Benchrest shooters fire at paper from a fixed bench and need a three-legged front rest that can be levelled. It carries the rifle's fore-end; the butt lies on a separate bag. The shooter sets the rest up on a strange, uneven bench, brings the rifle roughly to height, then makes the last small corrections with one hand while looking through the scope. The aim must stay where it is put. After each shot the rifle is pushed forward to the same place. The loaded head must not drop when its height is freed. Nothing that touches the stock may scratch it.

The rest lives outdoors in damp weather and is handled with oily hands. The maker is a small machine shop with one fitter and at most €3,000 for dedicated tooling.

| Need | Target or limit |
|---|---|
| Yearly volume | 300 |
| Making cost | €450 or less |
| Mass, ready for use | 6 to 9 kg, so that it sits still but can be carried |
| Room on the bench, all projections included | 430 × 280 mm |
| Unevenness taken up between feet | 10 mm |
| Fore-end width | 62 to 76.2 mm (the benchrest standard) |
| Load from the fore-end | 100 N, without creep |
| Fore-end's underside, lowest setting | 155 mm above the bench or less |
| Height adjustment | 50 mm or more in all |
| Fine part of it | 25 mm or more, settable to 0.1 mm, under 10 N at the finger |
| Sideways adjustment | 20 mm or more, settable to 0.1 mm |
| Forward stop for the fore-end | adjustable over 70 mm or more; takes a 100 N push |
| Careless hand | 150 N down on the end of any projecting arm, with no lasting bend |

# The design

**1. What the bench and the shooter load**

The fore-end puts 100 N on the rest. The head and column that rise with it weigh 29 N, so the coarse drive carries 129 N and the fine drive slightly less. The strength cases are the careless 150 N, the 100 N push on the stop, and a knob or the wheel forced against its end of travel.

**2. A base heavy enough to sit still**

The base is one grey-iron casting of about 5.0 kg. In aluminium it would weigh about 1.9 kg and bring the rest to some 5.4 kg, under the 6 kg floor. A welded steel base has the mass, but needs a jig and must be bored after it has distorted. A sand pattern suits 300 a year. Its parting is one flat plane 28 mm above the bench, with 2 degrees of draft.

The front feet stand 230 mm apart and the rear foot 386 mm behind them. Each foot is a pointed M10 screw with a knob and a lock ring. The hub and bosses clear the bench by 7 mm. With 6 mm left under the front knobs and 10 mm under the rear one, the travel is 13 mm in front and 17 mm at the rear.

**3. Two height drives in one mast**

A single 2 mm screw would need 25 turns for 50 mm. I split the job:

- Coarse: a module 1 pinion with 12 teeth lifts a 30 mm steel column. One turn is π × 12 = 37.7 mm, so the 28 mm of travel takes three quarters of a turn.
- Fine: an M20 × 2 ram rises 30 mm out of that column.

Stacked end to end, the drives would add the 76 mm of ram that now lies inside the column. Even so, the head comes out too high. Taking the missing 27 mm from the hub would leave only 8 mm of column guided at full lift, against 35 mm now. I keep the guide, and the miss stands for now. Before release the hub must give up the 8 mm of spare lift, and the 96 mm from collar to bag must lose 19 mm. Whether that much can be found there, with the jaw key still passing over the windage knob, must first be drawn.

**4. A head that stays up with the lock open**

Rack and pinion run backwards under load, and a lock alone lets the head fall when it is eased. A brass pad therefore always presses on the column. Eight disc springs, nested in pairs and squeezed from 5.8 to 5.05 mm, give 1,000 N. With friction of 0.15 at both pad and bore, that holds 1,000 × 0.3 = 300 N against 129 N. Raising the load then takes (129 + 300) N × 6 mm = 2.6 Nm, or 110 N at the rim of the 47 mm knob.

**5. Fine height with one finger**

A 57 mm wheel is the ram's nut. It turns on a needle thrust bearing and carries six spokes that reach 54 mm from the axis. At a thread friction of 0.15, 129 N × 9.4 mm × 0.21 = 0.25 Nm, or 5 N at 50 mm. A 0.1 mm step is 18 degrees, about 17 mm at a spoke's tip. The 2 degree lead angle, against some 10 degrees of friction, locks itself.

Two handles, one for either hand, press brass tips on flat tracks in the ram. 150 N on a grip's end acts 55 mm from the column's collar: 8.3 Nm on an 8.16 mm thread root is 155 MPa. Stainless 303 yields at about 200 MPa, which is close, so the rods are turned from the pinion shaft's tempered 420 with 600 MPa.

**6. Sideways aim below the jaw screws**

A dovetail slide moves 24 mm on an M8 × 1 screw, so 0.1 mm is 36 degrees of the knob. A brass gib with four set screws takes out the play. The screw's axis lies 7 mm below the slide's running faces, which puts the knob's rim 5 mm below the jaw screw's axis, and a straight key passes over it.

**7. Holding the fore-end without marking it**

Sand-filled nylon bags touch the stock. The jaw caps, which it may strike on its way in, are solid nylon. The jaws' long screws seat on the aluminium below them, because nylon would creep under their heads. The side bags stand 56.2 to 80.2 mm apart. One right-and-left-hand screw would move both jaws together, but it is a special part that crosses the whole head. For the cost target, each jaw gets a bought M8 button screw and a brass nut. The jaw feet slide under the plate that carries the bottom bag.

**8. A stop on a long arm**

A nylon post on a sliding ball stops the fore-end. The 105 mm rod ends 47 mm behind the line of the front feet, so a push down on it cannot tip the rest. 150 N at its end puts 16 Nm on a 6.47 mm thread root, or 604 MPa. That calls for hardened and tempered 42CrMo4, with a yield of about 900 MPa.

The same push puts 150 N × 142 mm = 21 Nm on the joint between head and ram. A thin M20 nut, 30 mm across flats, serves as a flange there, and an M8 screw draws the slide base down on it.

**9. Making**

- Base: sand cast, bored, tapped, painted with its bores masked. Hub and bosses end on one plane, so the casting lies flat for boring.
- Column and wheel: turned from free-cutting steel. The column's bore and outside are cut in one chucking; its slots have round ends.
- Ram: turned and threaded from C45, then milled.
- Pinion shaft: tempered 420, hobbed; a neck lets the hob run out.
- Slides, cradle, rail and jaw pieces: milled from 6061 bar, tumbled and anodised; round inside corners.
- Jaw caps: milled from nylon bar.
- Gib, jaw nuts, thread block: brass or bronze, because they slide on aluminium or steel.
- Front plate, bag plate, bag bars: laser cut; every hole is wider than the sheet is thick.
- Leveling screws, lead screw, knobs, rings, bushes, rods, ball, post and drag parts: turned from bar. The stop rod is then hardened and ground.
- Bags: cut and sewn, with a 5 mm hem.
- Bought: bubble level, lock and windage knobs, grips, needle bearing, disc springs, spokes (dowels) and fasteners.

**10. Assembly**

1. Fit the vial, leveling screws, rings and knobs to the base.
2. Lower the column in. Add its key screw, oil plug, lock knob, drag, pinion, bush and coarse knob.
3. Lay the bearing on the column. Screw wheel and nut onto the ram and draw the slide base down.
4. Build cradle, jaw nuts, rail and feet on the slide. Push it into the dovetail; fit gib, thread block, spokes and lead screw.
5. Lower the ram into the column; fit key screw and handles.
6. Fill and clamp the bags, stack the jaws, then add the front plate and stop.

**11. Check against the brief**

| Target | Verdict |
|---|---|
| Cost | Not costed, nor is the tooling; both must be before release. The flat parting, catalogue knobs and plain jaw screws serve it |
| Mass | Met: 8.5 kg |
| Room | Met: about 425 × 270 mm |
| Uneven bench | Met: 13 mm at the front feet, 17 mm at the rear |
| Fore-end width | Met: 56.2 to 80.2 mm |
| No scratches | Bags: met. Stop post and jaw caps: met, as both are solid nylon, where anodised aluminium would be harder than varnish; the caps' screw heads lie below the nylon. Stop ball: met, as its top stays 182 − 157 = 25 mm below the fore-end. Bag bars: their screws lie 182 − 176 = 6 mm below it; how far the loaded bag sinks must be measured |
| Lowest height | **Missed:** 182 mm; 175 mm with all feet run in |
| Height adjustment | Met: 58 mm, of which 30 mm fine; just 50 mm with the hub lowered |
| Fine setting | Force to be tested; 5 N calculated. 0.1 mm is 18 degrees of the wheel: to be tested |
| No creep | Fine screw: met. Drag with the lock open: to be tested, as its friction is assumed |
| Sideways | Travel met: 24 mm. Setting to 0.1 mm: to be tested, as the lead screw's thread has some play |
| Stop | Travel met: 84 mm. Grip under 100 N, and steadiness at full height: to be tested |
| Careless hand | Rods: met. Spokes: 150 N × 25.5 mm on a 6 mm pin is 180 MPa, too near soft stainless steel's 200 MPa, so hardened dowels must replace them. Knobs and wheel at their stops: keys, teeth and lead screw still to be calculated. Head joint: to be tested; it must stay closed under 21 Nm |

Trade-offs:

- Only weight lowers the ram and holds the wheel down, so the locks must be eased first. Each control then takes one hand, but whether closing the locks shifts the aim is to be tested.
- The unloaded rest's 84 N act 59 mm inside the feet's line. Handles that end 157 mm from the axis would stand 82 mm outside it, where 84 × 59 / 82 = 60 N down tips the rest, long before the rod bends. Both therefore end at 80 mm, 14 mm outside the line, where tipping takes 84 × 59 / 14 = 354 N. The near-side knobs stand up to 59 mm outside it; head and front leg keep them from coming in. With the slide run out to that side, tipping there takes 184 × 50 / 59 = 156 N with the rifle on, though still only 84 × 57 / 59 = 81 N without. To stand 150 N, the knob's end would have to come within 84 × 57 / 150 = 32 mm of the line, which the head prevents, and the room on the bench lets each front foot move out only 5 mm. The brief asks only for no lasting bend, so the buyer must be asked to accept the tipping.
- Stacked singly, the drag's eight springs would hold only 150 N, a small margin that shrinks as the pad wears. In pairs they bear about 0.4 mm of wear before the head can drop, but make the coarse knob stiff. Between bench and lowered head there is no room for a larger one, so it must be tried with oily hands before release.
- At full height the post's top is 260 mm above the bench. A 100 N push there makes 26 Nm, about all that the weight of rest and fore-end could hold down with the front feet 40 mm further back. Where they stand, it holds 84 N × 171 mm + 100 N × 194 mm = 34 Nm. Against sliding, the feet need a friction of 100 / 184 = 0.54, which metal points may lack on a hard bench; pads for it must be drawn.
- The blackened steel parts and the needle bearing rust in the damp unless kept oiled. They need a rustproof finish or grade, or the buyer must be asked to accept the oiling.
- The stop rod is longer than 70 mm of travel needs, which raises its bending load.

Still to be drawn into the model below:

- The head's lower height, which holds up its release.
- Hardened dowels as the wheel's spokes.
- Pads under the feet, against sliding.

design.py (build123d, millimetres) builds the pieces and their assembly, and ends with product, the parts list, where each made piece names the folder of its shop programs. Its other words: bodies: what moves as one, the first standing still; joins: how the copies of a body hold; joints: a tree, each at 0 in the pose drawn; stops: copies that meet at the end of a range; couples: gears, screws, belts and cables; order: each copy with the way it comes from, and how far; show: about six seconds of the product at work; carries: the load of its use; yearly: how many are made in a year; spec: the ratings, loads, sizes and flows of such a product. Part 1 of 2:

FILE: design.py
"""Benchrest front rest. The column stands on the z axis, the target lies toward -x, the shooter toward +x."""
from functools import cache
from math import acos, cos, degrees, pi, radians, sin, sqrt, tan

from build123d import *


PITCH = {3: 0.5, 4: 0.7, 5: 0.8, 6: 1, 8: 1.25, 10: 1.5}  # ISO metric coarse
CLEAR = {3: 3.4, 4: 4.5, 5: 5.5, 6: 6.6, 8: 8.5, 10: 10.5}
play, wide_play, edge = 0.05, 0.1, 0.5  # turned fits; milled and plated fits; chamfer on turned edges

# Base
parting, draft, blend = 28, 2, 4
lean = tan(radians(draft))
sole_z = 7
hub_d, hub_z1, hub_round = 66, 70, 3
leg_centre, leg_r = (-159, -40), 158  # the arc of a front leg in plan
front_leg = [(101, 21, 16, 42), (85, 24, 17, 45), (65, 28, 20, 52), (45, 33, 22, 59), (18, 38, 23, 63)]  # angle, width, bottom, top
rear_leg = [(10, 34, 19, 62), (60, 32, 19, 56), (120, 28, 17, 44), (165, 23, 14, 35), (197, 20, 13, 35)]  # x, width, bottom, top
foot_x = leg_centre[0] + leg_r * cos(radians(front_leg[0][0]))
foot_y = leg_centre[1] + leg_r * sin(radians(front_leg[0][0]))
rear_x = rear_leg[-1][0]
boss_d, front_boss, rear_boss = 28, (sole_z, 51), (sole_z, 40)
foot_thread_l = 22
feet = [(foot_x, -foot_y, *front_boss), (foot_x, foot_y, *front_boss), (rear_x, 0, *rear_boss)]
lug_w, lug_l, lug_z0, lug_z1, lug_y, spot_d = 30, 33, 24, 58, -30, 32  # the pinion's lug reaches down to the parting
vial_x, vial_d, vial_seat_d, vial_h, vial_z = 64, 20, 20.2, 9, 49

# Leveling screws; the knurls of knobs and rings are rolled on but not drawn
foot_m, point_l, point_d = 10, 7, 1
front_screw_l, front_knob_z, front_knob_d, front_knob_t, front_hub_d, front_hub_l = 77, 63, 40, 10, 17, 13
rear_screw_l, rear_knob_z, rear_knob_d, rear_knob_t, barrel_d, barrel_l, top_screw_m = 80, 56, 28, 13, 21, 23, 5
front_knob_thread_l, rear_knob_thread_l, top_thread_l = 16.5, 26.5, 10
front_ring_d, rear_ring_d, ring_t = 31, 38, 6

# Column, rack and pinion
column_d, column_z0, coarse_travel = 30, sole_z, 28
collar_d, collar_h = 50, 16
collar_top = hub_z1 + collar_h
lock_z, lock_m, lock_stud_l, dog_d, dog_l, slot_w, slot_depth = 56, 8, 25, 5.5, 4, 6.5, 2  # the stud's tip and its slot
oil_z, oil_m, oil_plug_l, oil_plug_r = 65, 6, 16, 35
column_key_z, column_keyway_depth = 63, 2.75
module, teeth, shift, backlash, pressure = 1, 12, 0.3, 0.08, 20
rack_x, rack_gaps = column_d / 2 - module, range(-10, 3)
pinion_x, pinion_z, pinion_d = rack_x + module * (teeth / 2 + shift), 44, module * (teeth + 2 + 2 * shift)
pinion_w, pinion_room_d, journal_d, journal_l, neck_d = 14, 15.5, 8, 11, 9.5
flange_d, flange_t, stem_d, seat_d, seat_l, seat_flat, flat_start = 17, 2.5, 14, 10, 14, 1, 2
coarse_set_m, coarse_set_l, coarse_set_z = 5, 16, 8
bush_m, bush_pitch, bush_thread_l, bush_tap_l, bush_af, bush_head_l = 20, 1.5, 10, 12.5, 24, 6  # a gland that takes no screw thrust
pinion_room_l = pinion_w / 2 + 0.2 - lug_y
coarse_knob_y, coarse_knob_d, coarse_knob_t, flutes, flute_r, flute_depth = -82, 47, 19, 16, 8, 0.9

drag_angle, drag_z, drag_seat_r, drag_seat_d = 55, 57, 30, 26  # on the hub's far side, between rack and keyway
drag_m, drag_pitch, drag_l, drag_tap_l, drag_af, drag_head_l = 12, 1, 17, 10, 14, 3.5
drag_pad_d, drag_pad_t, saddle_depth, drag_stem_d, drag_stem_l = 10.8, 3, 0.8, 4, 16
discs, disc_d, disc_hole_d, disc_t, disc_free_h, drag_squeeze = 8, 10, 4.2, 0.6, 0.85, 0.75  # in nested pairs: 5.8 long when free, 5.05 as fitted
disc_h, saddle_r = disc_free_h - 2 * drag_squeeze / discs, (column_d - play) / 2
pair_h = disc_h + disc_t

# Ram, wheel and ram locks
ram_d, ram_pitch, ram_z0, ram_thread_z, fine_up = 20, 2, 10, 58, 29
tang_w, tang_l, tang_h, tang_seat_l, tang_seat_r, tang_seat_h = 14, 2.5, 2, 24, 4.5, 2.5
ram_screw_m, ram_screw_l, ram_screw_thread_l, ram_head_room_d, ram_nut_t = 8, 25, 21, 18.5, 10
key_m, key_d, key_l, key_tip_l, key_gap, keyway_depth = 8, 5.5, 16, 4.25, 0.25, 3.5
track_w, track_depth = 7, 2  # the ram locks press on these flat tracks, below the thread's root
bearing_d, bearing_h, race_t, recess_d = 35, 4, 1, 35.2  # needle thrust bearing AXK 2035 between two AS 2035 washers
wheel_z, wheel_d, wheel_t = collar_top + 0.5, 57, 14.5
wheel_recess = collar_top + bearing_h - wheel_z
spokes, spoke_d, spoke_hole_d, spoke_l, spoke_r, spoke_h, spoke_angle = 6, 6, 5.98, 32, 22, 8, 9
handle_z, handle_angles, handle_m, handle_thread_l = hub_z1 + collar_h / 2, (-45, 45), 10, 16
handle_d, handle_l, grip_m, grip_thread_l = 12, 26, 10, 16  # the grips end 80 from the axis, so that a push down does not tip the rest
run_out = 1.5
tip_d, tip_l, tip_shank_d, tip_shank_l = 6, 5, 3, 5
grip_l, grip_ds, grip_belly = 25, (22, 30, 23), 12
knob_d, knob_t, knob_hub_d, knob_hub_l = 40, 12, 17, 12

# Windage slide
head_x, head_w, head_l = 5, 60, 140
bed_z, bed_w, bed_l, bed_h, slide_t, windage_travel = 112, 66, 112, 20, 10, 12
dovetail_w, dovetail_h, dovetail_angle, dovetail_gap, dovetail_setback, setback_r = 24, 11, 60, 0.5, 12, 6.5
gib_w, gib_h, gib_room, gib_m, gib_screw_l, gib_ys, gib_spot_d = 4.5, 10.5, 0.5, 4, 20, (-45, -15, 15, 45), 5
lead_drop = 7
lead_m, lead_pitch, lead_tip_y, lead_collar_d, lead_collar_t, lead_seat_l, lead_flat = 8, 1, 59, 10.5, 3, 14, 0.5
lead_way_w, lead_way_r, horn_w, horn_l, horn_h, notch_l, notch_r = 11, 3.5, 20, 16, 16, 19, 4.5
gland_m, gland_thread_l, gland_in, gland_tap_l, gland_af, gland_head_l, gland_nut_t, knob_gap = 12, 17.5, 9, 10.5, 14, 3.5, 6, 0.5
block_y, block_d, block_h, block_flange_d, block_flange_t, pocket_w, pocket_top = 42, 14, 22, 26, 3, 15, 2.5
block_m, block_screws = 3, [(-10, 0), (10, 0)]
cradle_screw_m, cradle_bore_d, cradle_bore_h, cradle_screws = 5, 9.5, 5.4, [(x, y) for x in (-23.5, 23.5) for y in (-45, 45)]
collar_room_l = gland_in + lead_collar_t  # the gland is screwed in until the collar has no end float, and locked by its nut
groove_h, block_hole_z = dovetail_h + dovetail_gap, bed_h - lead_drop
slide_z = bed_z + bed_h
cradle_z = slide_z + slide_t
flank = 1 / tan(radians(dovetail_angle))

# Cradle and jaws
cradle_t, rail_w, rail_t = 16, 40, 5
pad_w, pad_l, pad_r = 52, 28, 5.5
rail_m, rail_screws = 3, [(x, y) for x in (-13, 13) for y in (-65.5, -18, 18, 65.5)]
jaw_m, jaw_screw_h, jaw_screw_l, jaw_head_d, jaw_head_depth = 8, 8, 40, 14.5, 4.5
jaw_out, jaw_in = 2, 10  # each jaw's travel from its setting for a 76.2 mm benchrest fore-end
channel_w, channel_y0, channel_y1, channel_r = 31, 22, 61, 5.5
nut_y, nut_w, nut_l, nut_h, neck_w, neck_slot_w, neck_r, nut_screw_m, nut_screw_x = 42, 30, 14, 15, 22, 22.4, 3.5, 4, 7
shoe_l, shoe_t, relief_w, relief_h, bevel = 40, 11, 34, 1.5, 1
jaw_y, jaw_w, jaw_t, jaw_r, jaw_block_h, jaw_plate_h, cap_h, cap_r = 54, 56, 20, 2.5, 21, 25, 6, 1.5
window_w, window_h, cap_m, stack_screw_x, cap_screw_x, cap_bore_d, cap_bore_h = 23, 14.5, 3, 24, 17.5, 5.8, 3.2
hem_room_w, hem_room_h = 33, 4
strap_w, strap_t, strap_room, strap_groove, strap_tab, strap_tail, recess, recess_r = 30, 1.5, 30.5, 2.1, 7, 7, 5, 3.5
TAP = {"cradle": 11, "rail": 8, "front": 10.5, "rod": 13, "nut": 9, "stack": 7.5, "cap": 8.5}  # thread depths
shoe_z = cradle_z + cradle_t
jaw_z = shoe_z + shoe_t
plate_z = jaw_z + jaw_block_h
cap_z = plate_z + jaw_plate_h

# Bags: width, length, height, corner radius
side_bag, bottom_bag = (20, 18, 9, 6), (22, 124, 11, 9)
cloth, panel_t, seam, fold_r, squeeze = 0.8, 1, 5, 0.7, 0.2  # seam: the allowance all round a cover, through which it is stitched down
hem_w, hem_l = (size + 2 * seam for size in bottom_bag[:2])
bag_plate_t, bar_w, bar_l, bar_t, bar_x, bar_m, bar_screw_y = 1.5, 8, 26, 3, 21, 3, 8
pad_h = shoe_t + wide_play
bag_z = shoe_z + pad_h + bag_plate_t
bar_z = bag_z + panel_t - squeeze

# Fore-end stop
front_t, front_h, front_r, front_screw_m, front_screw_y, rod_h = 3, 20, 4, 5, 56, 6
rod_d, rod_l, rod_m, rod_thread_l, washer_t, nut_t = 10, 105, 8, 22.5, 2, 6.8
ball_x, ball_d, ball_shoulder, ball_stem_d, ball_stem_l, thumb_m, thumb_l = -89, 23, 9, 8, 16, 5, 14
post_d, post_l, post_screw_m, post_screw_h = 16, 46, 4, 9
rod_z = cradle_z + rod_h
front_x = head_x - head_w / 2 - front_t
rod_x = front_x - nut_t - washer_t

UP = (Align.CENTER, Align.CENTER, Align.MIN)
DOWN = (Align.CENTER, Align.CENTER, Align.MAX)


def facing(point, direction):
    """A place whose z axis points along the direction."""
    return Plane(origin=point, z_dir=direction).location


def radial(angle, r, z):
    """A place on a radius, looking outward."""
    return facing((r * cos(radians(angle)), r * sin(radians(angle)), z), (cos(radians(angle)), sin(radians(angle)), 0))


def bore(d, depth):
    Cylinder(d / 2, depth, align=DOWN, mode=Mode.SUBTRACT)


def tapped(m, depth):
    """A blind thread, with its tap drill two pitches deeper."""
    bore(m, depth)
    bore(m - PITCH[m], depth + 2 * PITCH[m])


def countersunk(m, depth):
    """A clearance hole with the seat of an ISO 10642 head."""
    CounterSinkHole(CLEAR[m] / 2, 1.12 * m, depth, 90)


def turn(*outline):
    """Revolves an outline of (diameter, z) about the z axis."""
    points = [(0, outline[0][1]), *((d / 2, z) for d, z in outline), (0, outline[-1][1])]
    with BuildSketch(Plane.XZ) as half:
        Polygon(*points, align=None)
    revolve(half.sketch.face(), Axis.Z)


def land(d, z0, z1, c0=0, c1=0):
    """The outline of a diameter from z0 to z1, with a chamfer at either end."""
    return [(d - 2 * c0, z0)] * bool(c0) + [(d, z0 + c0), (d, z1 - c1)] + [(d - 2 * c1, z1)] * bool(c1)


def relief(m, pitch):
    """Diameter and width of the groove behind a thread."""
    return m - 1.6 * pitch, 2 * pitch


def stud(m, pitch, shoulder, tip):
    """The outline of a threaded end with its relief and lead-in, in rising z."""
    d, w = relief(m, pitch)
    if tip > shoulder:
        return land(d, shoulder, shoulder + w) + land(m, shoulder + w, tip, 0, 0.8 * pitch)
    return land(m, tip, shoulder - w, 0.8 * pitch) + land(d, shoulder - w, shoulder)


def hexagon(af, z0, z1, mode=Mode.ADD):
    with BuildSketch(Plane.XY.offset(z0)) as section:
        RegularPolygon(af / 2, 6, major_radius=False)
    extrude(section.sketch, z1 - z0, mode=mode)


# ---- Base

def leg_section(plane, width, z0, z1, crown=0.35):
    side = [(width / 2 - lean * abs(z - parting), z) for z in (z0, parting, z1)]
    with BuildSketch(plane) as section:
        Polygon(*side, *[(-u, z) for u, z in side[::-1]], align=None)
        fillet(section.vertices().group_by(Axis.Y)[1], 15)
        fillet(section.vertices().group_by(Axis.Y)[-1], min(crown * width, 0.8 * (z1 - parting)))
        fillet(section.vertices().group_by(Axis.Y)[0], min(0.3 * width, 0.8 * (parting - z0)))
    return section.sketch


def boss(d, z0, z1, r0, r1):
    """A round boss, drafted both ways from the parting, with rounded ends."""
    with BuildPart() as part:
        with BuildSketch(Plane.XZ) as half:
            Polygon((0, z0), *[(d / 2 - lean * abs(z - parting), z) for z in (z0, parting, z1)], (0, z1), align=None)
            fillet(half.vertices().sort_by(Axis.X)[-1], 25)
            for end, r in ((0, r0), (-1, r1)):
                fillet(half.vertices().group_by(Axis.Y)[end].sort_by(Axis.X)[-1], r)
        revolve()
    return part.part


def blended(a, b, r=blend):
    both = a + b
    return both.solid().fillet(r, new_edges(a, b, combined=both))


@cache
def casting():
    """Hub, legs, foot bosses and lug, before any hole."""
    with BuildPart() as front:
        loft([leg_section(Plane(Pos(leg_centre) * Rot(Z=angle) * Pos(X=leg_r) * Rot(X=90)), *row) for angle, *row in front_leg])
    with BuildPart() as rear:
        loft([leg_section(Plane.YZ.offset(x), *row) for x, *row in rear_leg])
    with BuildPart() as lug:
        extrude(leg_section(Plane.XZ.shift_origin((pinion_x, 0, 0)), lug_w, lug_z0, lug_z1, 0.46), lug_l)
        with BuildSketch(Plane.YZ):
            Polygon(*[(lean * abs(z - parting) - lug_l, z) for z in (hub_z1, parting, 0)], (0, 0), (0, hub_z1), align=None)
        extrude(amount=hub_d, mode=Mode.INTERSECT)
    far = blended(front.part, Pos(foot_x, foot_y) * Rot(Z=180) * boss(boss_d, *front_boss, 2, 1))
    body = Rot(Z=180) * boss(hub_d, sole_z, hub_z1, hub_round, hub_round)
    for leg in (far, far.mirror(Plane.XZ), blended(rear.part, Pos(X=rear_x) * boss(boss_d, *rear_boss, 2, 1))):
        body = blended(body, leg)
    return body + lug.part


hub_holes = [(radial(angle, hub_d / 2, z), m) for angle, z, m in ((180, lock_z, lock_m), (180, oil_z, oil_m), (90, column_key_z, key_m))]
drag_seat = radial(drag_angle, drag_seat_r, drag_z)


def make_base():
    with BuildPart() as base:
        add(casting())
        with Locations((0, 0, hub_z1)):
            bore(column_d, hub_z1)
        for x, y, z0, z1 in feet:
            with Locations((x, y, z1)):
                bore(CLEAR[foot_m], z1 - z0 - foot_thread_l)
                bore(foot_m, z1)
        with Locations(facing((pinion_x, lug_y, pinion_z), (0, -1, 0))):  # pinion bore
            Cylinder(spot_d / 2, 10, align=UP, mode=Mode.SUBTRACT)
            bore(bush_m, bush_tap_l)
            bore(bush_m - bush_pitch, bush_tap_l + 2 * bush_pitch)
            bore(pinion_room_d, pinion_room_l)
            bore(journal_d, hub_d)
        for place, m in hub_holes:
            with Locations(place):
                bore(m, hub_d / 2)
        with Locations(drag_seat):  # spot face and hole of the drag
            Cylinder(drag_seat_d / 2, 10, align=UP, mode=Mode.SUBTRACT)
            bore(drag_m, drag_tap_l)
            bore(drag_m - drag_pitch, drag_seat_r)
        with Locations((vial_x, 0, hub_z1)):
            bore(vial_seat_d, hub_z1 - vial_z)
    return base.part


# ---- Leveling screws

def screw_outline(length):
    return [(point_d, 0), *land(foot_m, point_l, length, 0, 1)]


def make_front_screw():
    with BuildPart() as screw:
        turn(*screw_outline(front_screw_l))
    return screw.part


def make_rear_screw():
    with BuildPart() as screw:
        turn(*screw_outline(rear_screw_l))
        with Locations((0, 0, rear_screw_l)):
            tapped(top_screw_m, top_thread_l)
    return screw.part


def make_front_knob():
    """Knurled on the rim."""
    with BuildPart() as knob:
        turn(*land(front_hub_d, 0, front_hub_l, edge), *land(front_knob_d, front_hub_l, front_hub_l + front_knob_t, edge, 1))
        with Locations(Plane.YX):
            tapped(foot_m, front_knob_thread_l)
    return knob.part


def make_rear_knob():
    """Knurled on the head; the top screw jams it on the leveling screw's thread."""
    with BuildPart() as knob:
        turn(*land(barrel_d, 0, barrel_l, edge), *land(rear_knob_d, barrel_l, barrel_l + rear_knob_t, edge, 1))
        with Locations(Plane.YX):
            tapped(foot_m, rear_knob_thread_l)
            bore(CLEAR[top_screw_m], barrel_l + rear_knob_t)
    return knob.part


def lock_ring(d):
    """Knurled on the rim."""
    with BuildPart() as ring:
        turn(*land(d, 0, ring_t, edge, edge))
        Hole(foot_m / 2)
    return ring.part


def make_front_ring():
    return lock_ring(front_ring_d)


def make_rear_ring():
    return lock_ring(rear_ring_d)


# ---- Coarse elevation

collar_holes = [(radial(angle, collar_d / 2, handle_z), m) for angle, m in (*((a, handle_m) for a in handle_angles), (180, key_m))]
# Slots along a shank: angle, depth, width, and the heights of the two ends' centres
lock_slot = (180, slot_depth, slot_w, lock_z - coarse_travel - 1, oil_z)
column_keyway = (90, column_keyway_depth, key_d + play, column_key_z - coarse_travel, column_key_z + 1)


def shank_slot(d, angle, depth, width, z0, z1):
    with BuildSketch(Plane.YZ.rotated((0, 0, angle)).offset(d / 2 - depth)) as slot:
        SlotCenterPoint((0, (z0 + z1) / 2), (0, z1), width)
    extrude(slot.sketch, depth, mode=Mode.SUBTRACT)


def make_column():
    """Its origin lies on the floor, with the column right down."""
    with BuildPart() as column:
        turn(*land(column_d - play, column_z0, hub_z1, 1), *land(collar_d, hub_z1, collar_top, edge, edge))
        with Locations((0, 0, collar_top)):
            bore(ram_d, collar_top)
        with BuildSketch(Plane.XZ):  # rack
            root, tip = (pi * module / 4 + backlash / 2 + h * module * tan(radians(pressure)) for h in (-1.25, 1.25))
            with Locations([(rack_x, pinion_z + k * pi * module) for k in rack_gaps]):
                Polygon((-1.25 * module, -root), (1.25 * module, -tip), (1.25 * module, tip), (-1.25 * module, root), align=None)
        extrude(amount=column_d / 2, both=True, mode=Mode.SUBTRACT)
        shank_slot(column_d, *lock_slot)
        shank_slot(column_d, *column_keyway)
        for place, m in collar_holes:
            with Locations(place):
                bore(m, collar_d / 2)
    return column.part


def pinion_tooth():
    """One involute tooth on the x axis."""
    alpha, pitch_r = radians(pressure), module * teeth / 2
    base_r, root_r = pitch_r * cos(alpha), pinion_d / 2 - 2.25 * module
    half = (module * (pi / 2 + 2 * shift * tan(alpha)) - backlash) / (2 * pitch_r) + tan(alpha) - alpha
    radii = [base_r + (pinion_d / 2 - base_r) * (k / 4) ** 2 for k in range(5)]
    side = [Vector(r, 0).rotate(Axis.Z, -degrees(half - tan(acos(base_r / r)) + acos(base_r / r))) for r in radii]
    with BuildSketch() as tooth:
        with BuildLine():
            Line((0, 0), side[0])
            Spline(side)
            mirror(about=Plane.XZ)
            RadiusArc(side[-1], (side[-1].X, -side[-1].Y), -pinion_d / 2)
        make_face()
    return tooth.sketch, root_r


flange_z = -lug_y - bush_thread_l - 0.1
stem_end = -coarse_knob_y


def make_pinion_shaft():
    """Its origin is the middle of the teeth; z points to the knob. The neck lets the hob run out."""
    tooth, root_r = pinion_tooth()
    with BuildPart() as shaft:
        turn(*land(journal_d - play, -pinion_w / 2 - journal_l, -pinion_w / 2, edge), *land(2 * root_r, -pinion_w / 2, pinion_w / 2),
             *land(neck_d, pinion_w / 2, flange_z - flange_t), *land(flange_d, flange_z - flange_t, flange_z),
             *land(stem_d - play, flange_z, stem_end), *land(seat_d - play, stem_end, stem_end + seat_l, 0, edge))
        with BuildSketch():
            with PolarLocations(0, teeth):
                add(tooth)
        extrude(amount=pinion_w / 2, both=True)
        with Locations((0, seat_flat - seat_d, stem_end + flat_start)):  # flat for the knob's set screw
            Box(seat_d, seat_d, seat_l, align=UP, mode=Mode.SUBTRACT)
    return shaft.part


def hex_bush(af, head_l, m, pitch, thread_l, bore_d):
    with BuildPart() as bush:
        turn(*stud(m, pitch, 0, -thread_l), *land(1.2 * af, 0, head_l, 0, 0.12 * af))
        hexagon(af, -thread_l, head_l, Mode.INTERSECT)
        Hole(bore_d / 2)
    return bush.part


def make_pinion_bush():
    return hex_bush(bush_af, bush_head_l, bush_m, bush_pitch, bush_thread_l, stem_d)


def make_coarse_knob():
    with BuildPart() as knob:
        turn(*land(coarse_knob_d, 0, coarse_knob_t, edge, 1))
        with PolarLocations(coarse_knob_d / 2 + flute_r - flute_depth, flutes, 180 / flutes):
            Hole(flute_r)
        with Locations(Plane.YX):
            bore(seat_d, seat_l + 1)
        with Locations(radial(-90, coarse_knob_d / 2, coarse_set_z)):
            bore(coarse_set_m, coarse_knob_d / 2)
    return knob.part


def make_drag_pad():
    """Its origin is the middle of its back. The saddle lies on the column; the stem carries the disc springs and slides in the drag screw."""
    with BuildPart() as pad:
        turn(*land(drag_pad_d, -drag_pad_t, 0), *land(drag_stem_d - play, 0, drag_stem_l, 0, edge))
        with Locations(Plane.YZ.shift_origin((0, 0, saddle_depth - drag_pad_t - saddle_r))):
            Cylinder(saddle_r, 2 * drag_pad_d, mode=Mode.SUBTRACT)
    return pad.part

def make_drag_screw():
    """Run in three quarters of a turn past first touch, and locked by its nut."""
    return hex_bush(drag_af, drag_head_l, drag_m, drag_pitch, drag_l, drag_stem_d)


# ---- Fine elevation

ram_top = bed_z + tang_h
fine_down = bed_z - ram_nut_t - wheel_z - wheel_t
ram_keyway = (180, keyway_depth, key_d + play, handle_z - fine_up, handle_z + fine_down + 1)
tracks = [(angle, track_depth, track_w, handle_z - fine_up - 1, handle_z + fine_down + 1) for angle in handle_angles]


def make_ram():
    """Its origin lies on the floor. The upper part is threaded M20 x 2. The tang only aims the head: the ram screw draws it down on the ram nut."""
    with BuildPart() as ram:
        turn(*land(ram_d - play, ram_z0, ram_top, 1, 1.5))
        with Locations([(0, side * (tang_w + ram_d - wide_play) / 2, ram_top - tang_l) for side in (-1, 1)]):
            Box(ram_d, ram_d, ram_d, align=UP, mode=Mode.SUBTRACT)
        with Locations((0, 0, ram_top)):
            tapped(ram_screw_m, ram_screw_thread_l)
        for slot in (ram_keyway, *tracks):
            shank_slot(ram_d, *slot)
    return ram.part


spoke_places = [radial(360 * k / spokes, wheel_d / 2, spoke_h) for k in range(spokes)]

def make_wheel():
    with BuildPart() as wheel:
        turn(*land(wheel_d, 0, wheel_t, edge, 1))
        with Locations(Plane.YX):
            bore(ram_d, wheel_t)
            bore(recess_d, wheel_recess)
        with Locations(spoke_places):
            bore(spoke_hole_d, wheel_d / 2 - spoke_r)
    return wheel.part


def make_handle_rod():
    """z points outward, from the end that carries the brass tip."""
    shoulder = handle_thread_l + handle_l
    with BuildPart() as rod:
        turn(*land(handle_m, 0, handle_thread_l, 0.8 * PITCH[handle_m]), *land(handle_d, handle_thread_l, shoulder, edge, edge),
             *stud(grip_m, PITCH[grip_m], shoulder, shoulder + grip_thread_l))
        with Locations(Plane.YX):
            bore(tip_shank_d, tip_shank_l + 1)
    return rod.part


def make_lock_tip():
    with BuildPart() as tip:
        turn(*land(tip_d, -tip_l, 0, edge), *land(tip_shank_d - play, 0, tip_shank_l, 0, 0.3))
    return tip.part


# ---- Windage

def dovetail(left, right, height):
    """A section that hangs from z = 0 and widens downward."""
    Polygon((left, 0), (left - flank * height, -height), (right + flank * height, -height), (right, 0), align=None)


groove_sides = (-dovetail_w / 2 - play, dovetail_w / 2 + play + gib_w + gib_room)
gib_places = [facing((bed_w / 2, y, -dovetail_h / 2), (1, 0, 0)) for y in gib_ys]


def make_slide_base():
    """Its origin is the middle of its top face."""
    with BuildPart() as bed:
        Box(bed_w, bed_l, bed_h, align=DOWN)
        fillet(bed.edges().filter_by(Axis.Z), bevel)
        with BuildSketch(Plane.XZ):
            dovetail(*groove_sides, groove_h)
        extrude(amount=bed_l / 2, both=True, mode=Mode.SUBTRACT)
        with BuildSketch(Plane.XY.offset(-bed_h)):  # seat for the ram's tang
            with Locations((-head_x, 0)):
                RectangleRounded(tang_seat_l, tang_w, tang_seat_r)
        extrude(amount=tang_seat_h, mode=Mode.SUBTRACT)
        with BuildSketch():  # notch for the slide's horn
            with Locations((0, -bed_l / 2)):
                RectangleRounded(horn_w + 1, 2 * notch_l, notch_r)
        extrude(amount=-horn_h - dovetail_gap, mode=Mode.SUBTRACT)
        with Locations((-head_x, 0)):
            bore(ram_head_room_d, groove_h)
        with Locations((-head_x, 0, -groove_h)):
            countersunk(ram_screw_m, bed_h)
        with Locations((0, block_y)):
            bore(block_d, bed_h)
            with Locations(block_screws):
                bore(block_m, bed_h)
        with Locations(gib_places):
            bore(gib_m, bed_w / 2)
    return bed.part


gib_spot_x = groove_sides[1] - gib_room + flank * (dovetail_h - gib_spot_d) / 2


def make_gib():
    """Drawn in the frame of the slide base. The set screws bear in spot faces."""
    with BuildPart() as gib:
        with BuildSketch(Plane.XZ):
            Polygon(*gib_section, align=None)
        extrude(amount=bed_l / 2, both=True)
        with Locations(gib_places):
            bore(gib_spot_d, bed_w / 2 - gib_spot_x)
    return gib.part


gib_top = gib_h - groove_h
gib_section = [(dovetail_w / 2 + play + x - flank * z, z) for x, z in ((0, gib_top), (0, gib_top - gib_h), (gib_w, gib_top - gib_h), (gib_w, gib_top))]
lead_collar_y = collar_room_l - head_l / 2
lead_way_l = block_y + head_l / 2 - horn_l
lead_way_top = lead_way_w / 2 - lead_drop


def make_slide():
    """Its origin is the middle of the faces that it runs on."""
    with BuildPart() as slide:
        Box(head_w, head_l, slide_t, align=UP)
        with BuildSketch(Plane.XZ):
            dovetail(-dovetail_w / 2, dovetail_w / 2, dovetail_h)
        extrude(amount=head_l / 2, both=True)
        with BuildSketch():
            with Locations([(side * horn_w, -head_l / 2) for side in (-1, 1)]):
                RectangleRounded(horn_w, 2 * dovetail_setback, setback_r)
        extrude(amount=-dovetail_h, mode=Mode.SUBTRACT)
        with Locations((0, (horn_l - head_l) / 2)):  # the horn carries the lead screw
            Box(horn_w, horn_l, horn_h, align=DOWN)
        with BuildSketch(Plane.XY.offset(lead_way_top)):
            with Locations((0, block_y - lead_way_l / 2)):
                RectangleRounded(lead_way_w, lead_way_l, lead_way_r)
        extrude(amount=-dovetail_h, mode=Mode.SUBTRACT)
        with BuildSketch(Plane.XY.offset(pocket_top)):  # its ends meet the thread block
            with Locations((0, block_y)):
                SlotOverall(block_d + 2 * windage_travel, pocket_w, rotation=90)
        extrude(amount=-pocket_top - dovetail_h, mode=Mode.SUBTRACT)
        with Locations(facing((0, -head_l / 2, -lead_drop), (0, -1, 0))):
            bore(gland_m, gland_tap_l)
            bore(gland_m - lead_pitch, collar_room_l)
            bore(CLEAR[lead_m], horn_l + lead_way_r)
        with Locations(Plane.YX), Locations([(y, x) for x, y in cradle_screws]):
            bore(cradle_bore_d, cradle_bore_h)
            bore(CLEAR[cradle_screw_m], slide_t)
    return slide.part


def make_thread_block():
    """Screwed into the slide base from below. Its flange sets the thread's height and direction; with it out, the slide comes off."""
    with BuildPart() as block:
        turn(*land(block_flange_d, -block_flange_t, 0, edge), *land(block_d - play, 0, block_h, 0, edge))
        with Locations(block_screws):
            bore(CLEAR[block_m], block_flange_t)
        with Locations(radial(-90, block_d, block_hole_z)):
            bore(lead_m, 2 * block_d)
    return block.part


lead_thread_l = lead_tip_y - lead_collar_y
lead_stem_l = gland_thread_l + gland_head_l + knob_gap + lead_seat_l


def make_lead_screw():
    """Its origin is the collar's inner face; z points to the knob. The thread is M8 x 1."""
    with BuildPart() as screw:
        turn(*stud(lead_m, lead_pitch, 0, -lead_thread_l), *land(lead_collar_d, 0, lead_collar_t),
             *land(lead_m - play, lead_collar_t, lead_collar_t + lead_stem_l, 0, edge))
        with Locations((0, lead_flat - lead_m, lead_collar_t + lead_stem_l - lead_seat_l + flat_start)):  # flat for the knob's set screw
            Box(lead_m, lead_m, lead_seat_l, align=UP, mode=Mode.SUBTRACT)
    return screw.part


def make_lead_bush():
    return hex_bush(gland_af, gland_head_l, gland_m, lead_pitch, gland_thread_l, lead_m)


# ---- Cradle and jaws

bar_screws = [(x, y) for x in (-bar_x, bar_x) for y in (-bar_screw_y, bar_screw_y)]
front_holes = [(facing((-head_w / 2, y, rod_h), (-1, 0, 0)), m, TAP[name])
               for y, m, name in ((-front_screw_y, front_screw_m, "front"), (0, rod_m, "rod"), (front_screw_y, front_screw_m, "front"))]


def make_cradle():
    with BuildPart() as cradle:
        with BuildSketch():
            Rectangle(head_w, head_l)
            with GridLocations(0, channel_y0 + channel_y1, 1, 2):  # room for the jaw nuts
                RectangleRounded(channel_w, channel_y1 - channel_y0, channel_r, mode=Mode.SUBTRACT)
        extrude(amount=cradle_t)
        with Locations([facing((0, side * head_l / 2, jaw_screw_h), (0, side, 0)) for side in (-1, 1)]):
            bore(jaw_head_d, jaw_head_depth)
            bore(CLEAR[jaw_m], head_l / 2 - channel_y1 + 1)
        with Locations([facing((x, y, 0), (0, 0, -1)) for x, y in cradle_screws]):
            tapped(cradle_screw_m, TAP["cradle"])
        with Locations([(x, y, cradle_t) for x, y in rail_screws]):
            tapped(rail_m, TAP["rail"])
        for place, m, depth in front_holes:
            with Locations(place):
                tapped(m, depth)
    return cradle.part


neck_slot_y, neck_slot_l = nut_y + (jaw_out - jaw_in) / 2, nut_l + jaw_out + jaw_in


def make_rail():
    with BuildPart() as rail:
        with BuildSketch() as plan:
            Rectangle(rail_w - wide_play, head_l)
            Rectangle(pad_w, pad_l)
            fillet(plan.vertices().sort_by_distance((0, 0, 0))[:4], pad_r)
            with GridLocations(0, 2 * neck_slot_y, 1, 2):  # the slots' ends stop the jaws
                RectangleRounded(neck_slot_w, neck_slot_l, neck_r, mode=Mode.SUBTRACT)
        extrude(amount=rail_t)
        Box(pad_w, pad_l, pad_h, align=UP)  # seat of the bag plate
        with Locations([(x, y, rail_t) for x, y in rail_screws]):
            countersunk(rail_m, rail_t)
        with Locations([(x, y, pad_h) for x, y in bar_screws]):
            bore(bar_m, pad_h)
    return rail.part


nut_z = cradle_t - wide_play - nut_h
nut_top = cradle_t + rail_t + relief_h


def make_jaw_nut():
    """Its origin lies in the cradle's underside. Its shoulders hold the jaw down."""
    with BuildPart() as nut:
        with BuildSketch(Plane.XY.offset(nut_z)):
            RectangleRounded(nut_w, nut_l, bevel)
        extrude(amount=nut_h)
        with BuildSketch(Plane.XY.offset(nut_z)):
            RectangleRounded(neck_w, nut_l, neck_r)
        extrude(amount=nut_top - nut_z)
        with Locations(radial(-90, nut_l / 2, jaw_screw_h)):
            bore(jaw_m, nut_l)
        with Locations([(x, 0, nut_top) for x in (-nut_screw_x, nut_screw_x)]):
            tapped(nut_screw_m, TAP["nut"])
    return nut.part


shoe_y = head_l / 2 - shoe_l / 2


def make_jaw_foot():
    """The jaw's pieces are drawn for the near side: y points to the rifle."""
    with BuildPart() as foot:
        Box(head_w, shoe_l, shoe_t, align=UP)
        chamfer(foot.edges().group_by(Axis.Z)[-1], bevel)
        Box(rail_w, shoe_l, rail_t + wide_play, align=UP, mode=Mode.SUBTRACT)
        Box(relief_w, shoe_l, rail_t + relief_h, align=UP, mode=Mode.SUBTRACT)
        with Locations([(x, shoe_y - nut_y, shoe_t) for x in (-nut_screw_x, nut_screw_x)]):
            countersunk(nut_screw_m, shoe_t)
        with Locations([(x, shoe_y - jaw_y, shoe_t) for x in (-stack_screw_x, stack_screw_x)]):
            tapped(cap_m, TAP["stack"])
    return foot.part


def jaw_blank(height):
    """The outline that block, plate and cap share, with the holes of the two long screws."""
    with BuildSketch() as plan:
        RectangleRounded(jaw_w, jaw_t, jaw_r)
        with GridLocations(2 * stack_screw_x, 0, 2, 1):
            Circle(CLEAR[cap_m] / 2, mode=Mode.SUBTRACT)
    extrude(plan.sketch, height)


def make_jaw_block():
    with BuildPart() as block:
        jaw_blank(jaw_block_h)
        Box(window_w, jaw_t, window_h, align=UP, mode=Mode.SUBTRACT)
        Box(hem_room_w, jaw_t, hem_room_h, align=UP, mode=Mode.SUBTRACT)
        with Locations((0, 0, jaw_block_h)):
            Box(strap_room, jaw_t, strap_groove, align=DOWN, mode=Mode.SUBTRACT)
    return block.part


recess_y = jaw_t / 2 - recess


def make_jaw_plate():
    with BuildPart() as plate:
        jaw_blank(jaw_plate_h)
        with BuildSketch():  # recess for the side bag
            with Locations((0, recess_y + jaw_t / 2)):
                RectangleRounded(strap_room + recess_r, jaw_t, recess_r)
        extrude(amount=jaw_plate_h, mode=Mode.SUBTRACT)
        with BuildSketch(Plane.XY.offset(jaw_plate_h)):  # seat of the webbing's upper tab
            with Locations((0, jaw_t / 2 - strap_tab - 1)):
                RectangleRounded(strap_room, jaw_t, recess_r)
        extrude(amount=-strap_groove, mode=Mode.SUBTRACT)
        with Locations([(x, 0, jaw_plate_h) for x in (-cap_screw_x, cap_screw_x)]):
            tapped(cap_m, TAP["cap"])
        with Locations([(x, 0, jaw_plate_h) for x in (-stack_screw_x, stack_screw_x)]):  # seats of the long screws, below the nylon cap
            bore(cap_bore_d, cap_bore_h)
    return plate.part


def make_jaw_cap():
    """Nylon. The key reaches the long screws through its outer holes."""
    with BuildPart() as cap:
        jaw_blank(cap_h)
        fillet(cap.faces().sort_by(Axis.Z)[-1].outer_wire().edges(), cap_r)
        with Locations([(x, 0, cap_h) for x in (-cap_screw_x, cap_screw_x)]):
            bore(cap_bore_d, cap_bore_h)
            bore(CLEAR[cap_m], cap_h)
    return cap.part


# ---- Bags

def pillow(size, inset=0):
    """The shape of a filled bag, less an inset for the cloth."""
    width, length, height, r = size
    with BuildPart() as pad:
        with BuildSketch():
            RectangleRounded(width - 2 * inset, length - 2 * inset, r + 0.5 - inset)
        extrude(amount=height - inset)
        fillet(pad.edges().group_by(Axis.Z)[-1], r - inset)
    return pad.part


def hump(back, size, inset=0):
    """A pillow on its back, with a round fold between the two."""
    with BuildPart() as part:
        add([back, pillow(size, inset)])
        fillet([e for face in part.faces() for wire in face.inner_wires() for e in wire.edges()], fold_r + inset)
    return part.part


def cover(size, hem, block):
    """Coated nylon, eased over a block and stitched down through its hem. A gap is left in the seam for the sand, and closed last."""
    # The pleats that take up the cloth at the corners are not drawn
    with BuildPart() as shell:
        add(hump(hem, size))
        add(block, mode=Mode.SUBTRACT)
    return shell.part


strap_y = recess_y + strap_t / 2 + 0.4
strap_span, strap_r = jaw_plate_h - strap_groove + 2 * strap_t, 2 * strap_t  # over the outside of the webbing's two bends
side_hem_l = strap_r + seam


def strap_back(width, depth, grow=0):
    """What the webbing encloses behind a side bag."""
    with BuildPart() as back:
        with Locations((0, 0, grow)):
            Box(width, strap_span + 2 * grow, depth + grow, align=DOWN)
        fillet(back.edges().filter_by(Axis.X).group_by(Axis.Z)[-1], strap_r + grow)
    return back.part


def side_block():
    return hump(strap_back(strap_w + 10, side_hem_l + 2), side_bag, cloth)


def bottom_block():
    return hump(Box(hem_w + 30, hem_l + 30, 10, align=DOWN), bottom_bag, cloth)


def make_side_cover():
    """Above and below, its hem follows the webbing into the jaw's seams."""
    return cover(side_bag, strap_back(strap_w, side_hem_l, cloth), side_block())


def make_bottom_cover():
    return cover(bottom_bag, Box(hem_w, hem_l, cloth, align=UP), bottom_block())


strap_path = [(-strap_tab + 2, jaw_plate_h - strap_groove + strap_t / 2), (strap_y, jaw_plate_h - strap_groove + strap_t / 2), (strap_y, -strap_t / 2),
              (-jaw_t / 2 - 1.5 * strap_t, -strap_t / 2), (-jaw_t / 2 - 1.5 * strap_t, -strap_tail)]


def make_side_strap():
    """Webbing round the jaw plate, pinched under the cap and on the block; its tail hangs outside."""
    with BuildPart() as strap:
        with BuildSketch(Plane.YZ):
            with BuildLine():
                FilletPolyline(strap_path, radius=1.5 * strap_t)
            trace(line_width=strap_t)
        extrude(amount=strap_w / 2, both=True)
    return strap.part


def flapped(length, thickness):
    """A strip as wide as the bottom bag's hem, with a flap under each bag bar."""
    with BuildPart() as strip:
        with BuildSketch() as plan:
            Rectangle(hem_w, length)
            Rectangle(2 * bar_x + bar_w, bar_l)
            fillet(plan.vertices(), 1)
            with Locations(bar_screws):
                Circle(CLEAR[bar_m] / 2, mode=Mode.SUBTRACT)
        extrude(amount=thickness)
    return strip.part


def make_bottom_panel():
    return flapped(hem_l, panel_t)


def make_bag_plate():
    """The bottom bag's bed. The jaw feet slide under its ends."""
    return flapped(bottom_bag[1], bag_plate_t)


def make_bag_bar():
    with BuildPart() as bar:
        with BuildSketch():
            RectangleRounded(bar_w, bar_l, 2)
            with GridLocations(0, 2 * bar_screw_y, 1, 2):
                Circle(CLEAR[bar_m] / 2, mode=Mode.SUBTRACT)
        extrude(amount=bar_t)
    return bar.part


# ---- Fore-end stop

def make_front_plate():
    """Drawn flat, with its origin on the stop rod."""
    with BuildPart() as plate:
        with BuildSketch():
            RectangleRounded(head_l, front_h, front_r)
            Circle(CLEAR[rod_m] / 2, mode=Mode.SUBTRACT)
            with GridLocations(2 * front_screw_y, 0, 2, 1):
                Circle(CLEAR[front_screw_m] / 2, mode=Mode.SUBTRACT)
        extrude(amount=front_t)
    return plate.part


def make_stop_rod():
    """Hardened and tempered; its thread runs out under the washer."""
    with BuildPart() as rod:
        turn(*land(rod_m - play, -rod_thread_l, 0, 0.8 * PITCH[rod_m]), *land(rod_d - wide_play, 0, rod_l, 0, 1))
    return rod.part


def make_stop_ball():
    with BuildPart() as ball:
        Sphere(ball_d / 2, arc_size2=90 - degrees(acos(2 * ball_shoulder / ball_d)), align=None, rotation=(0, 0, -90))
        turn(*land(ball_stem_d - play, ball_shoulder, ball_shoulder + ball_stem_l, 0, edge))
        with Locations(radial(0, ball_d / 2, 0)):
            bore(rod_d, ball_d)
        with Locations(radial(90, ball_d / 2, 0)):
            bore(thumb_m, ball_d / 2)
    return ball.part


def make_stop_post():
    with BuildPart() as post:
        turn(*land(post_d, 0, post_l, edge, 1))
        with Locations(Plane.YX):
            bore(ball_stem_d, ball_stem_l + 2)
        with Locations(radial(-90, post_d / 2, post_screw_h)):
            bore(post_screw_m, post_d / 2)
    return post.part


# ---- Bought parts

def screw(m, length, outline, key):
    with BuildPart() as part:
        turn(*outline)
        hexagon(key, outline[-1][1] - 0.45 * m, outline[-1][1], Mode.SUBTRACT)
    return part.part


def cap_screw(m, length):
    """ISO 4762."""
    d, key = {3: (5.5, 2.5), 5: (8.5, 4)}[m]
    return screw(m, length, land(m, -length, 0) + land(d, 0, m, 0, m / 10), key)


def button_screw(m, length):
    """ISO 7380."""
    d, h, key = {3: (5.7, 1.65, 2), 5: (9.5, 2.75, 3), 8: (14, 4.4, 5)}[m]
    return screw(m, length, land(m, -length, 0) + [(d, 0), (d, 0.15 * h), (0.9 * d, 0.4 * h), (0.7 * d, 0.75 * h), (0.45 * d, h)], key)


def sunk_screw(m, length):
    """ISO 10642."""
    return screw(m, length, land(m, -length, -0.62 * m) + [(2.24 * m, 0)], {3: 2, 4: 2.5, 8: 5}[m])


def set_screw(m, length):
    """ISO 4026."""
    return screw(m, length, land(m, -length, 0, m / 8), m / 2)


def make_key_screw():
    """ISO 4028, dog point."""
    return screw(key_m, key_l, land(key_d, -key_l, key_tip_l - key_l) + land(key_m, key_tip_l - key_l, 0), key_m / 2)


def make_drag_spring():
    """A disc spring at its fitted height, with its origin in the middle."""
    with BuildPart() as disc:
        with BuildSketch(Plane.XZ):
            Polygon((disc_d / 2, -disc_h / 2), (disc_d / 2, disc_t - disc_h / 2), (disc_hole_d / 2, disc_h / 2), (disc_hole_d / 2, disc_h / 2 - disc_t), align=None)
        revolve()
    return disc.part


def nut(m, collar=0):
    """ISO 4032, from M12 the thin ISO 4035, or ISO 7040 with the collar of its nylon ring."""
    af, height = {4: (7, 3.2), 8: (13, nut_t), 12: (18, gland_nut_t), 20: (30, ram_nut_t)}[m]
    with BuildPart() as part:
        hexagon(af, 0, height)
        Cylinder(0.45 * af, height + collar, align=UP)
        Hole(m / 2)
    return part.part


def ring(inner, outer, height):
    with BuildPart() as part:
        Cylinder(outer / 2, height, align=UP)
        Hole(inner / 2)
    return part.part


def make_spoke():
    with BuildPart() as pin:
        turn(*land(spoke_d, 0, spoke_l, 0.6, 0.6))
    return pin.part


def make_vial():
    with BuildPart() as vial:
        turn(*land(vial_d, 0, vial_h, 0, edge), (vial_d - 4, vial_h), (vial_d - 5, vial_h - 0.5))
        with Locations((0, 0, vial_h - 0.5)):  # the ring that the bubble is read by
            Torus(4, 0.3, mode=Mode.SUBTRACT)
    return vial.part


@cache
def grip_knob():
    """The 40 mm catalogue knob with a chequered rim; its hub ends on z = 0."""
    top = knob_hub_l + knob_t
    grooves = [p for k in (1, 2, 3) for z in [knob_hub_l + k * knob_t / 4] for p in ((knob_d, z - 0.5), (knob_d - 1.4, z), (knob_d, z + 0.5))]
    rim = land(knob_d, knob_hub_l, top, 0.8, 0.8)
    with BuildPart() as knob:
        turn(*land(knob_hub_d, 0, knob_hub_l, edge), *rim[:2], *grooves, *rim[2:], (20, top), (17, top - 1.5))
        with BuildSketch():
            with PolarLocations(knob_d / 2 + 0.3, 40):
                RegularPolygon(0.9, 4)
        extrude(amount=top, mode=Mode.SUBTRACT)
    return knob.part

def make_lock_knob():
    with BuildPart() as knob:
        add(grip_knob())
        turn(*land(dog_d, -lock_stud_l, dog_l - lock_stud_l), *land(lock_m, dog_l - lock_stud_l, 0))
    return knob.part


def make_windage_knob():
    with BuildPart() as knob:
        add(grip_knob())
        with Locations(Plane.YX):
            bore(lead_m, lead_seat_l + 1)
        with Locations(radial(-90, knob_hub_d / 2, knob_hub_l / 2)):
            bore(4, knob_hub_d / 2)
    return knob.part


def make_grip():
    start, belly, end = grip_ds
    with BuildPart() as grip:
        turn((start - 2, 0), (start, 1), (belly - 0.6, grip_belly - 6), (belly, grip_belly), (belly - 1, grip_belly + 6),
             (end, grip_l - 1), (end - 2, grip_l), (9, grip_l), (8, grip_l - 0.5))
        with PolarLocations(belly / 2 + 0.8, 8):
            Hole(3.5)
        with Locations(Plane.YX):
            bore(grip_m, grip_thread_l + 3)
    return grip.part


def make_thumb_screw():
    """DIN 653."""
    with BuildPart() as part:
        turn(*land(thumb_m, -thumb_l, 0, edge), *land(20, 0, 4, edge, edge))
    return part.part


# ---- Places

FRONT, NEAR, FAR, FLOOR = (-1, 0, 0), (0, -1, 0), (0, 1, 0), (0, 0, -1)
sides = [Pos(X=head_x) * Rot(Z=angle) for angle in (0, 180)]
handles = [radial(angle, ram_d / 2 - track_depth + tip_l, handle_z) for angle in handle_angles]
drag = Rot(Z=drag_angle) * Pos(saddle_r + drag_pad_t - saddle_depth, 0, drag_z) * Rot(Y=90)

pinion = Pos(pinion_x, 0, pinion_z) * Rot(X=90)
lead = Pos(head_x, 0, slide_z - lead_drop) * Rot(X=90)
gland_z = head_l / 2 + gland_thread_l - gland_in + play
windage_knob_z = gland_z + gland_head_l + knob_gap
side_bag_place = Pos(0, strap_y + strap_t / 2 - jaw_y, (plate_z + cap_z - strap_groove) / 2) * Rot(X=-90)
ball = Pos(ball_x, 0, rod_z)

if __name__ == "__main__":
    front_screw, front_knob, front_ring, spoke = make_front_screw(), make_front_knob(), make_front_ring(), make_spoke()
    handle_rod, lock_tip, grip, bag_bar = make_handle_rod(), make_lock_tip(), make_grip(), make_bag_bar()
    jaw_nut, jaw_foot, jaw_block, jaw_plate, jaw_cap = make_jaw_nut(), make_jaw_foot(), make_jaw_block(), make_jaw_plate(), make_jaw_cap()
    side_strap, side_cover, key_screw, drag_spring = make_side_strap(), make_side_cover(), make_key_screw(), make_drag_spring()
    assembly = Compound(children=[
        Location() * make_base(),  # Base-1
        Pos(vial_x, 0, vial_z) * make_vial(),  # Vial-1
        *[Pos(x, y) * front_screw for x, y, *_ in feet[:2]],  # Front screw
        *[Pos(x, y, front_knob_z) * front_knob for x, y, *_ in feet[:2]],  # Front knob
        *[Pos(x, y, z) * front_ring for x, y, _, z in feet[:2]],  # Front ring
        Pos(X=rear_x) * make_rear_screw(),  # Rear screw-1
        Pos(rear_x, 0, rear_knob_z) * make_rear_knob(),  # Rear knob-1
        Pos(rear_x, 0, rear_knob_z + barrel_l + rear_knob_t) * button_screw(top_screw_m, 20),  # Top screw-1
        Pos(rear_x, 0, rear_boss[1]) * make_rear_ring(),  # Rear ring-1
        Location() * make_column(),  # Column-1
        radial(180, column_d / 2 - slot_depth + lock_stud_l, lock_z) * make_lock_knob(),  # Lock knob-1
        radial(180, oil_plug_r, oil_z) * set_screw(oil_m, oil_plug_l),  # Oil plug-1
        drag * make_drag_pad(),  # Drag pad-1
        *[drag * Pos(Z=k // 2 * pair_h + k % 2 * disc_t + disc_h / 2) * Rot(X=180 * (k // 2)) * drag_spring for k in range(discs)],  # Drag spring
        drag * Pos(Z=discs / 2 * pair_h + drag_l) * make_drag_screw(),  # Drag screw-1
        drag_seat * nut(drag_m),  # Drag nut-1
        pinion * make_pinion_shaft(),  # Pinion shaft-1
        pinion * Pos(Z=-lug_y) * Rot(Z=15) * make_pinion_bush(),  # Pinion bush-1
        pinion * Pos(Z=stem_end) * make_coarse_knob(),  # Coarse knob-1
        pinion * radial(-90, seat_d / 2 - seat_flat + coarse_set_l, stem_end + coarse_set_z) * set_screw(coarse_set_m, coarse_set_l),  # Coarse set screw-1
        Location() * make_ram(),  # Ram-1
        Pos(Z=bed_z - ram_nut_t) * nut(ram_d),  # Ram nut-1
        radial(180, ram_d / 2 - keyway_depth + key_gap + key_l, handle_z) * key_screw,  # Key screw-1
        radial(90, column_d / 2 - column_keyway_depth + key_gap + key_l, column_key_z) * key_screw,  # Key screw-2
        Pos(Z=collar_top) * ring(ram_d, bearing_d, bearing_h - race_t),  # Thrust bearing lower-1
        Pos(Z=collar_top + bearing_h - race_t) * ring(ram_d, bearing_d, race_t),  # Thrust bearing upper-1
        Pos(Z=wheel_z) * Rot(Z=spoke_angle) * make_wheel(),  # Wheel-1
        *[radial(spoke_angle + 360 * k / spokes, spoke_r, wheel_z + spoke_h) * spoke for k in range(spokes)],  # Spoke
        *[place * handle_rod for place in handles],  # Handle rod
        *[place * lock_tip for place in handles],  # Lock tip
        *[place * Pos(Z=handle_thread_l + handle_l) * grip for place in handles],  # Grip
        Pos(head_x, 0, slide_z) * make_slide_base(),  # Slide base-1
        Pos(Z=slide_z - groove_h) * sunk_screw(ram_screw_m, ram_screw_l),  # Ram screw-1
        Pos(head_x, 0, slide_z) * make_gib(),  # Gib-1
        *[Pos(head_x + gib_spot_x + gib_screw_l - bed_w / 2, 0, slide_z) * place * set_screw(gib_m, gib_screw_l) for place in gib_places],  # Gib screw
        *[Pos(head_x, 0, slide_z) * place * nut(gib_m) for place in gib_places],  # Gib nut
        Pos(head_x, block_y, bed_z) * make_thread_block(),  # Thread block-1
        *[facing((head_x + x, block_y + y, bed_z - block_flange_t), FLOOR) * cap_screw(block_m, 10) for x, y in block_screws],  # Block screw
        Pos(head_x, 0, slide_z) * make_slide(),  # Slide-1
        lead * Pos(Z=play / 2 - lead_collar_y) * make_lead_screw(),  # Lead screw-1
        lead * Pos(Z=gland_z) * make_lead_bush(),  # Lead bush-1
        lead * Pos(Z=head_l / 2) * nut(gland_m),  # Gland nut-1
        lead * Pos(Z=windage_knob_z) * make_windage_knob(),  # Windage knob-1
        lead * radial(-90, lead_m / 2 - lead_flat + 5, windage_knob_z + knob_hub_l / 2) * set_screw(4, 5),  # Windage set screw-1
        Pos(head_x, 0, cradle_z) * make_cradle(),  # Cradle-1
        Pos(head_x, 0, shoe_z) * make_rail(),  # Rail-1
        *[Pos(head_x + x, y, shoe_z + rail_t) * sunk_screw(rail_m, 12) for x, y in rail_screws],  # Rail screw
        *[facing((head_x + x, y, slide_z + cradle_bore_h), FLOOR) * cap_screw(cradle_screw_m, 14) for x, y in cradle_screws],  # Cradle screw
        *[side * facing((0, jaw_head_depth - head_l / 2, cradle_z + jaw_screw_h), NEAR) * button_screw(jaw_m, jaw_screw_l) for side in sides],  # Jaw screw
        *[side * facing((0, play - channel_y1, cradle_z + jaw_screw_h), FAR) * nut(jaw_m, 2.4) for side in sides],  # Jaw lock nut
        *[side * Pos(0, -nut_y, cradle_z) * jaw_nut for side in sides],  # Jaw nut
        *[side * Pos(0, -shoe_y, shoe_z) * jaw_foot for side in sides],  # Jaw foot
        *[side * Pos(x, -nut_y, jaw_z) * sunk_screw(nut_screw_m, 12) for side in sides for x in (-nut_screw_x, nut_screw_x)],  # Foot screw
        *[side * Pos(0, -jaw_y, jaw_z) * jaw_block for side in sides],  # Jaw block
        *[side * Pos(0, -jaw_y, plate_z) * jaw_plate for side in sides],  # Jaw plate
        *[side * Pos(0, -jaw_y, cap_z) * jaw_cap for side in sides],  # Jaw cap
        *[side * Pos(x, -jaw_y, cap_z - cap_bore_h) * cap_screw(cap_m, 50) for side in sides for x in (-stack_screw_x, stack_screw_x)],  # Stack screw
        *[side * Pos(x, -jaw_y, cap_z + cap_h - cap_bore_h) * cap_screw(cap_m, 10) for side in sides for x in (-cap_screw_x, cap_screw_x)],  # Cap screw
        *[side * Pos(0, -jaw_y, plate_z) * side_strap for side in sides],  # Side strap
        *[side * side_bag_place * side_cover for side in sides],  # Side cover
        *[side * side_bag_place * pillow(side_bag, cloth) for side in sides],  # Side sand
        Pos(head_x, 0, shoe_z + pad_h) * make_bag_plate(),  # Bag plate-1
        Pos(head_x, 0, bag_z) * make_bottom_panel(),  # Bottom panel-1
        Pos(head_x, 0, bag_z + panel_t) * make_bottom_cover(),  # Bottom cover-1
        Pos(head_x, 0, bag_z + panel_t) * pillow(bottom_bag, cloth),  # Bottom sand-1
        *[Pos(head_x + x, 0, bar_z) * bag_bar for x in (-bar_x, bar_x)],  # Bag bar
        *[Pos(head_x + x, y, bar_z + bar_t) * button_screw(bar_m, 12) for x, y in bar_screws],  # Bar screw
        Plane.YZ.location * Pos(0, rod_z, front_x) * make_front_plate(),  # Front plate-1
        *[facing((front_x, y, rod_z), FRONT) * button_screw(front_screw_m, 12) for y in (-front_screw_y, front_screw_y)],  # Plate screw
        facing((rod_x, 0, rod_z), FRONT) * make_stop_rod(),  # Stop rod-1
        facing((front_x, 0, rod_z), FRONT) * nut(rod_m),  # Rod nut-1
        facing((front_x - nut_t, 0, rod_z), FRONT) * ring(rod_m, 16, washer_t),  # Rod washer-1
        ball * make_stop_ball(),  # Stop ball-1
        ball * radial(90, (rod_d - wide_play) / 2 + thumb_l, 0) * make_thumb_screw(),  # Thumb screw-1
        ball * Pos(Z=ball_shoulder) * make_stop_post(),  # Stop post-1
        ball * radial(-90, (ball_stem_d - play) / 2 + 4, ball_shoulder + post_screw_h) * set_screw(post_screw_m, 4),  # Post set screw-1
    ])


def made(name, material, finish, *threads):
    return name, {"folder": name.lower().replace(" ", "_"), "material": material, "finish": finish, "threads": list(threads)}


def thread(male, d, start, end, pitch=None):
    return {"male": male, "d": d, "pitch": pitch or PITCH[d], "from": start, "to": end}


def along_z(male, d, z0, z1, pitch=None):
    return thread(male, d, (0, 0, z0), (0, 0, z1), pitch)


def copies(name, count):
    return [f"{name}-{n + 1}" for n in range(count)]


def each(n, *names):
    return [f"{name}-{n}" for name in names]


def pairs(n, *names):
    return each(2 * n - 1, *names) + each(2 * n, *names)
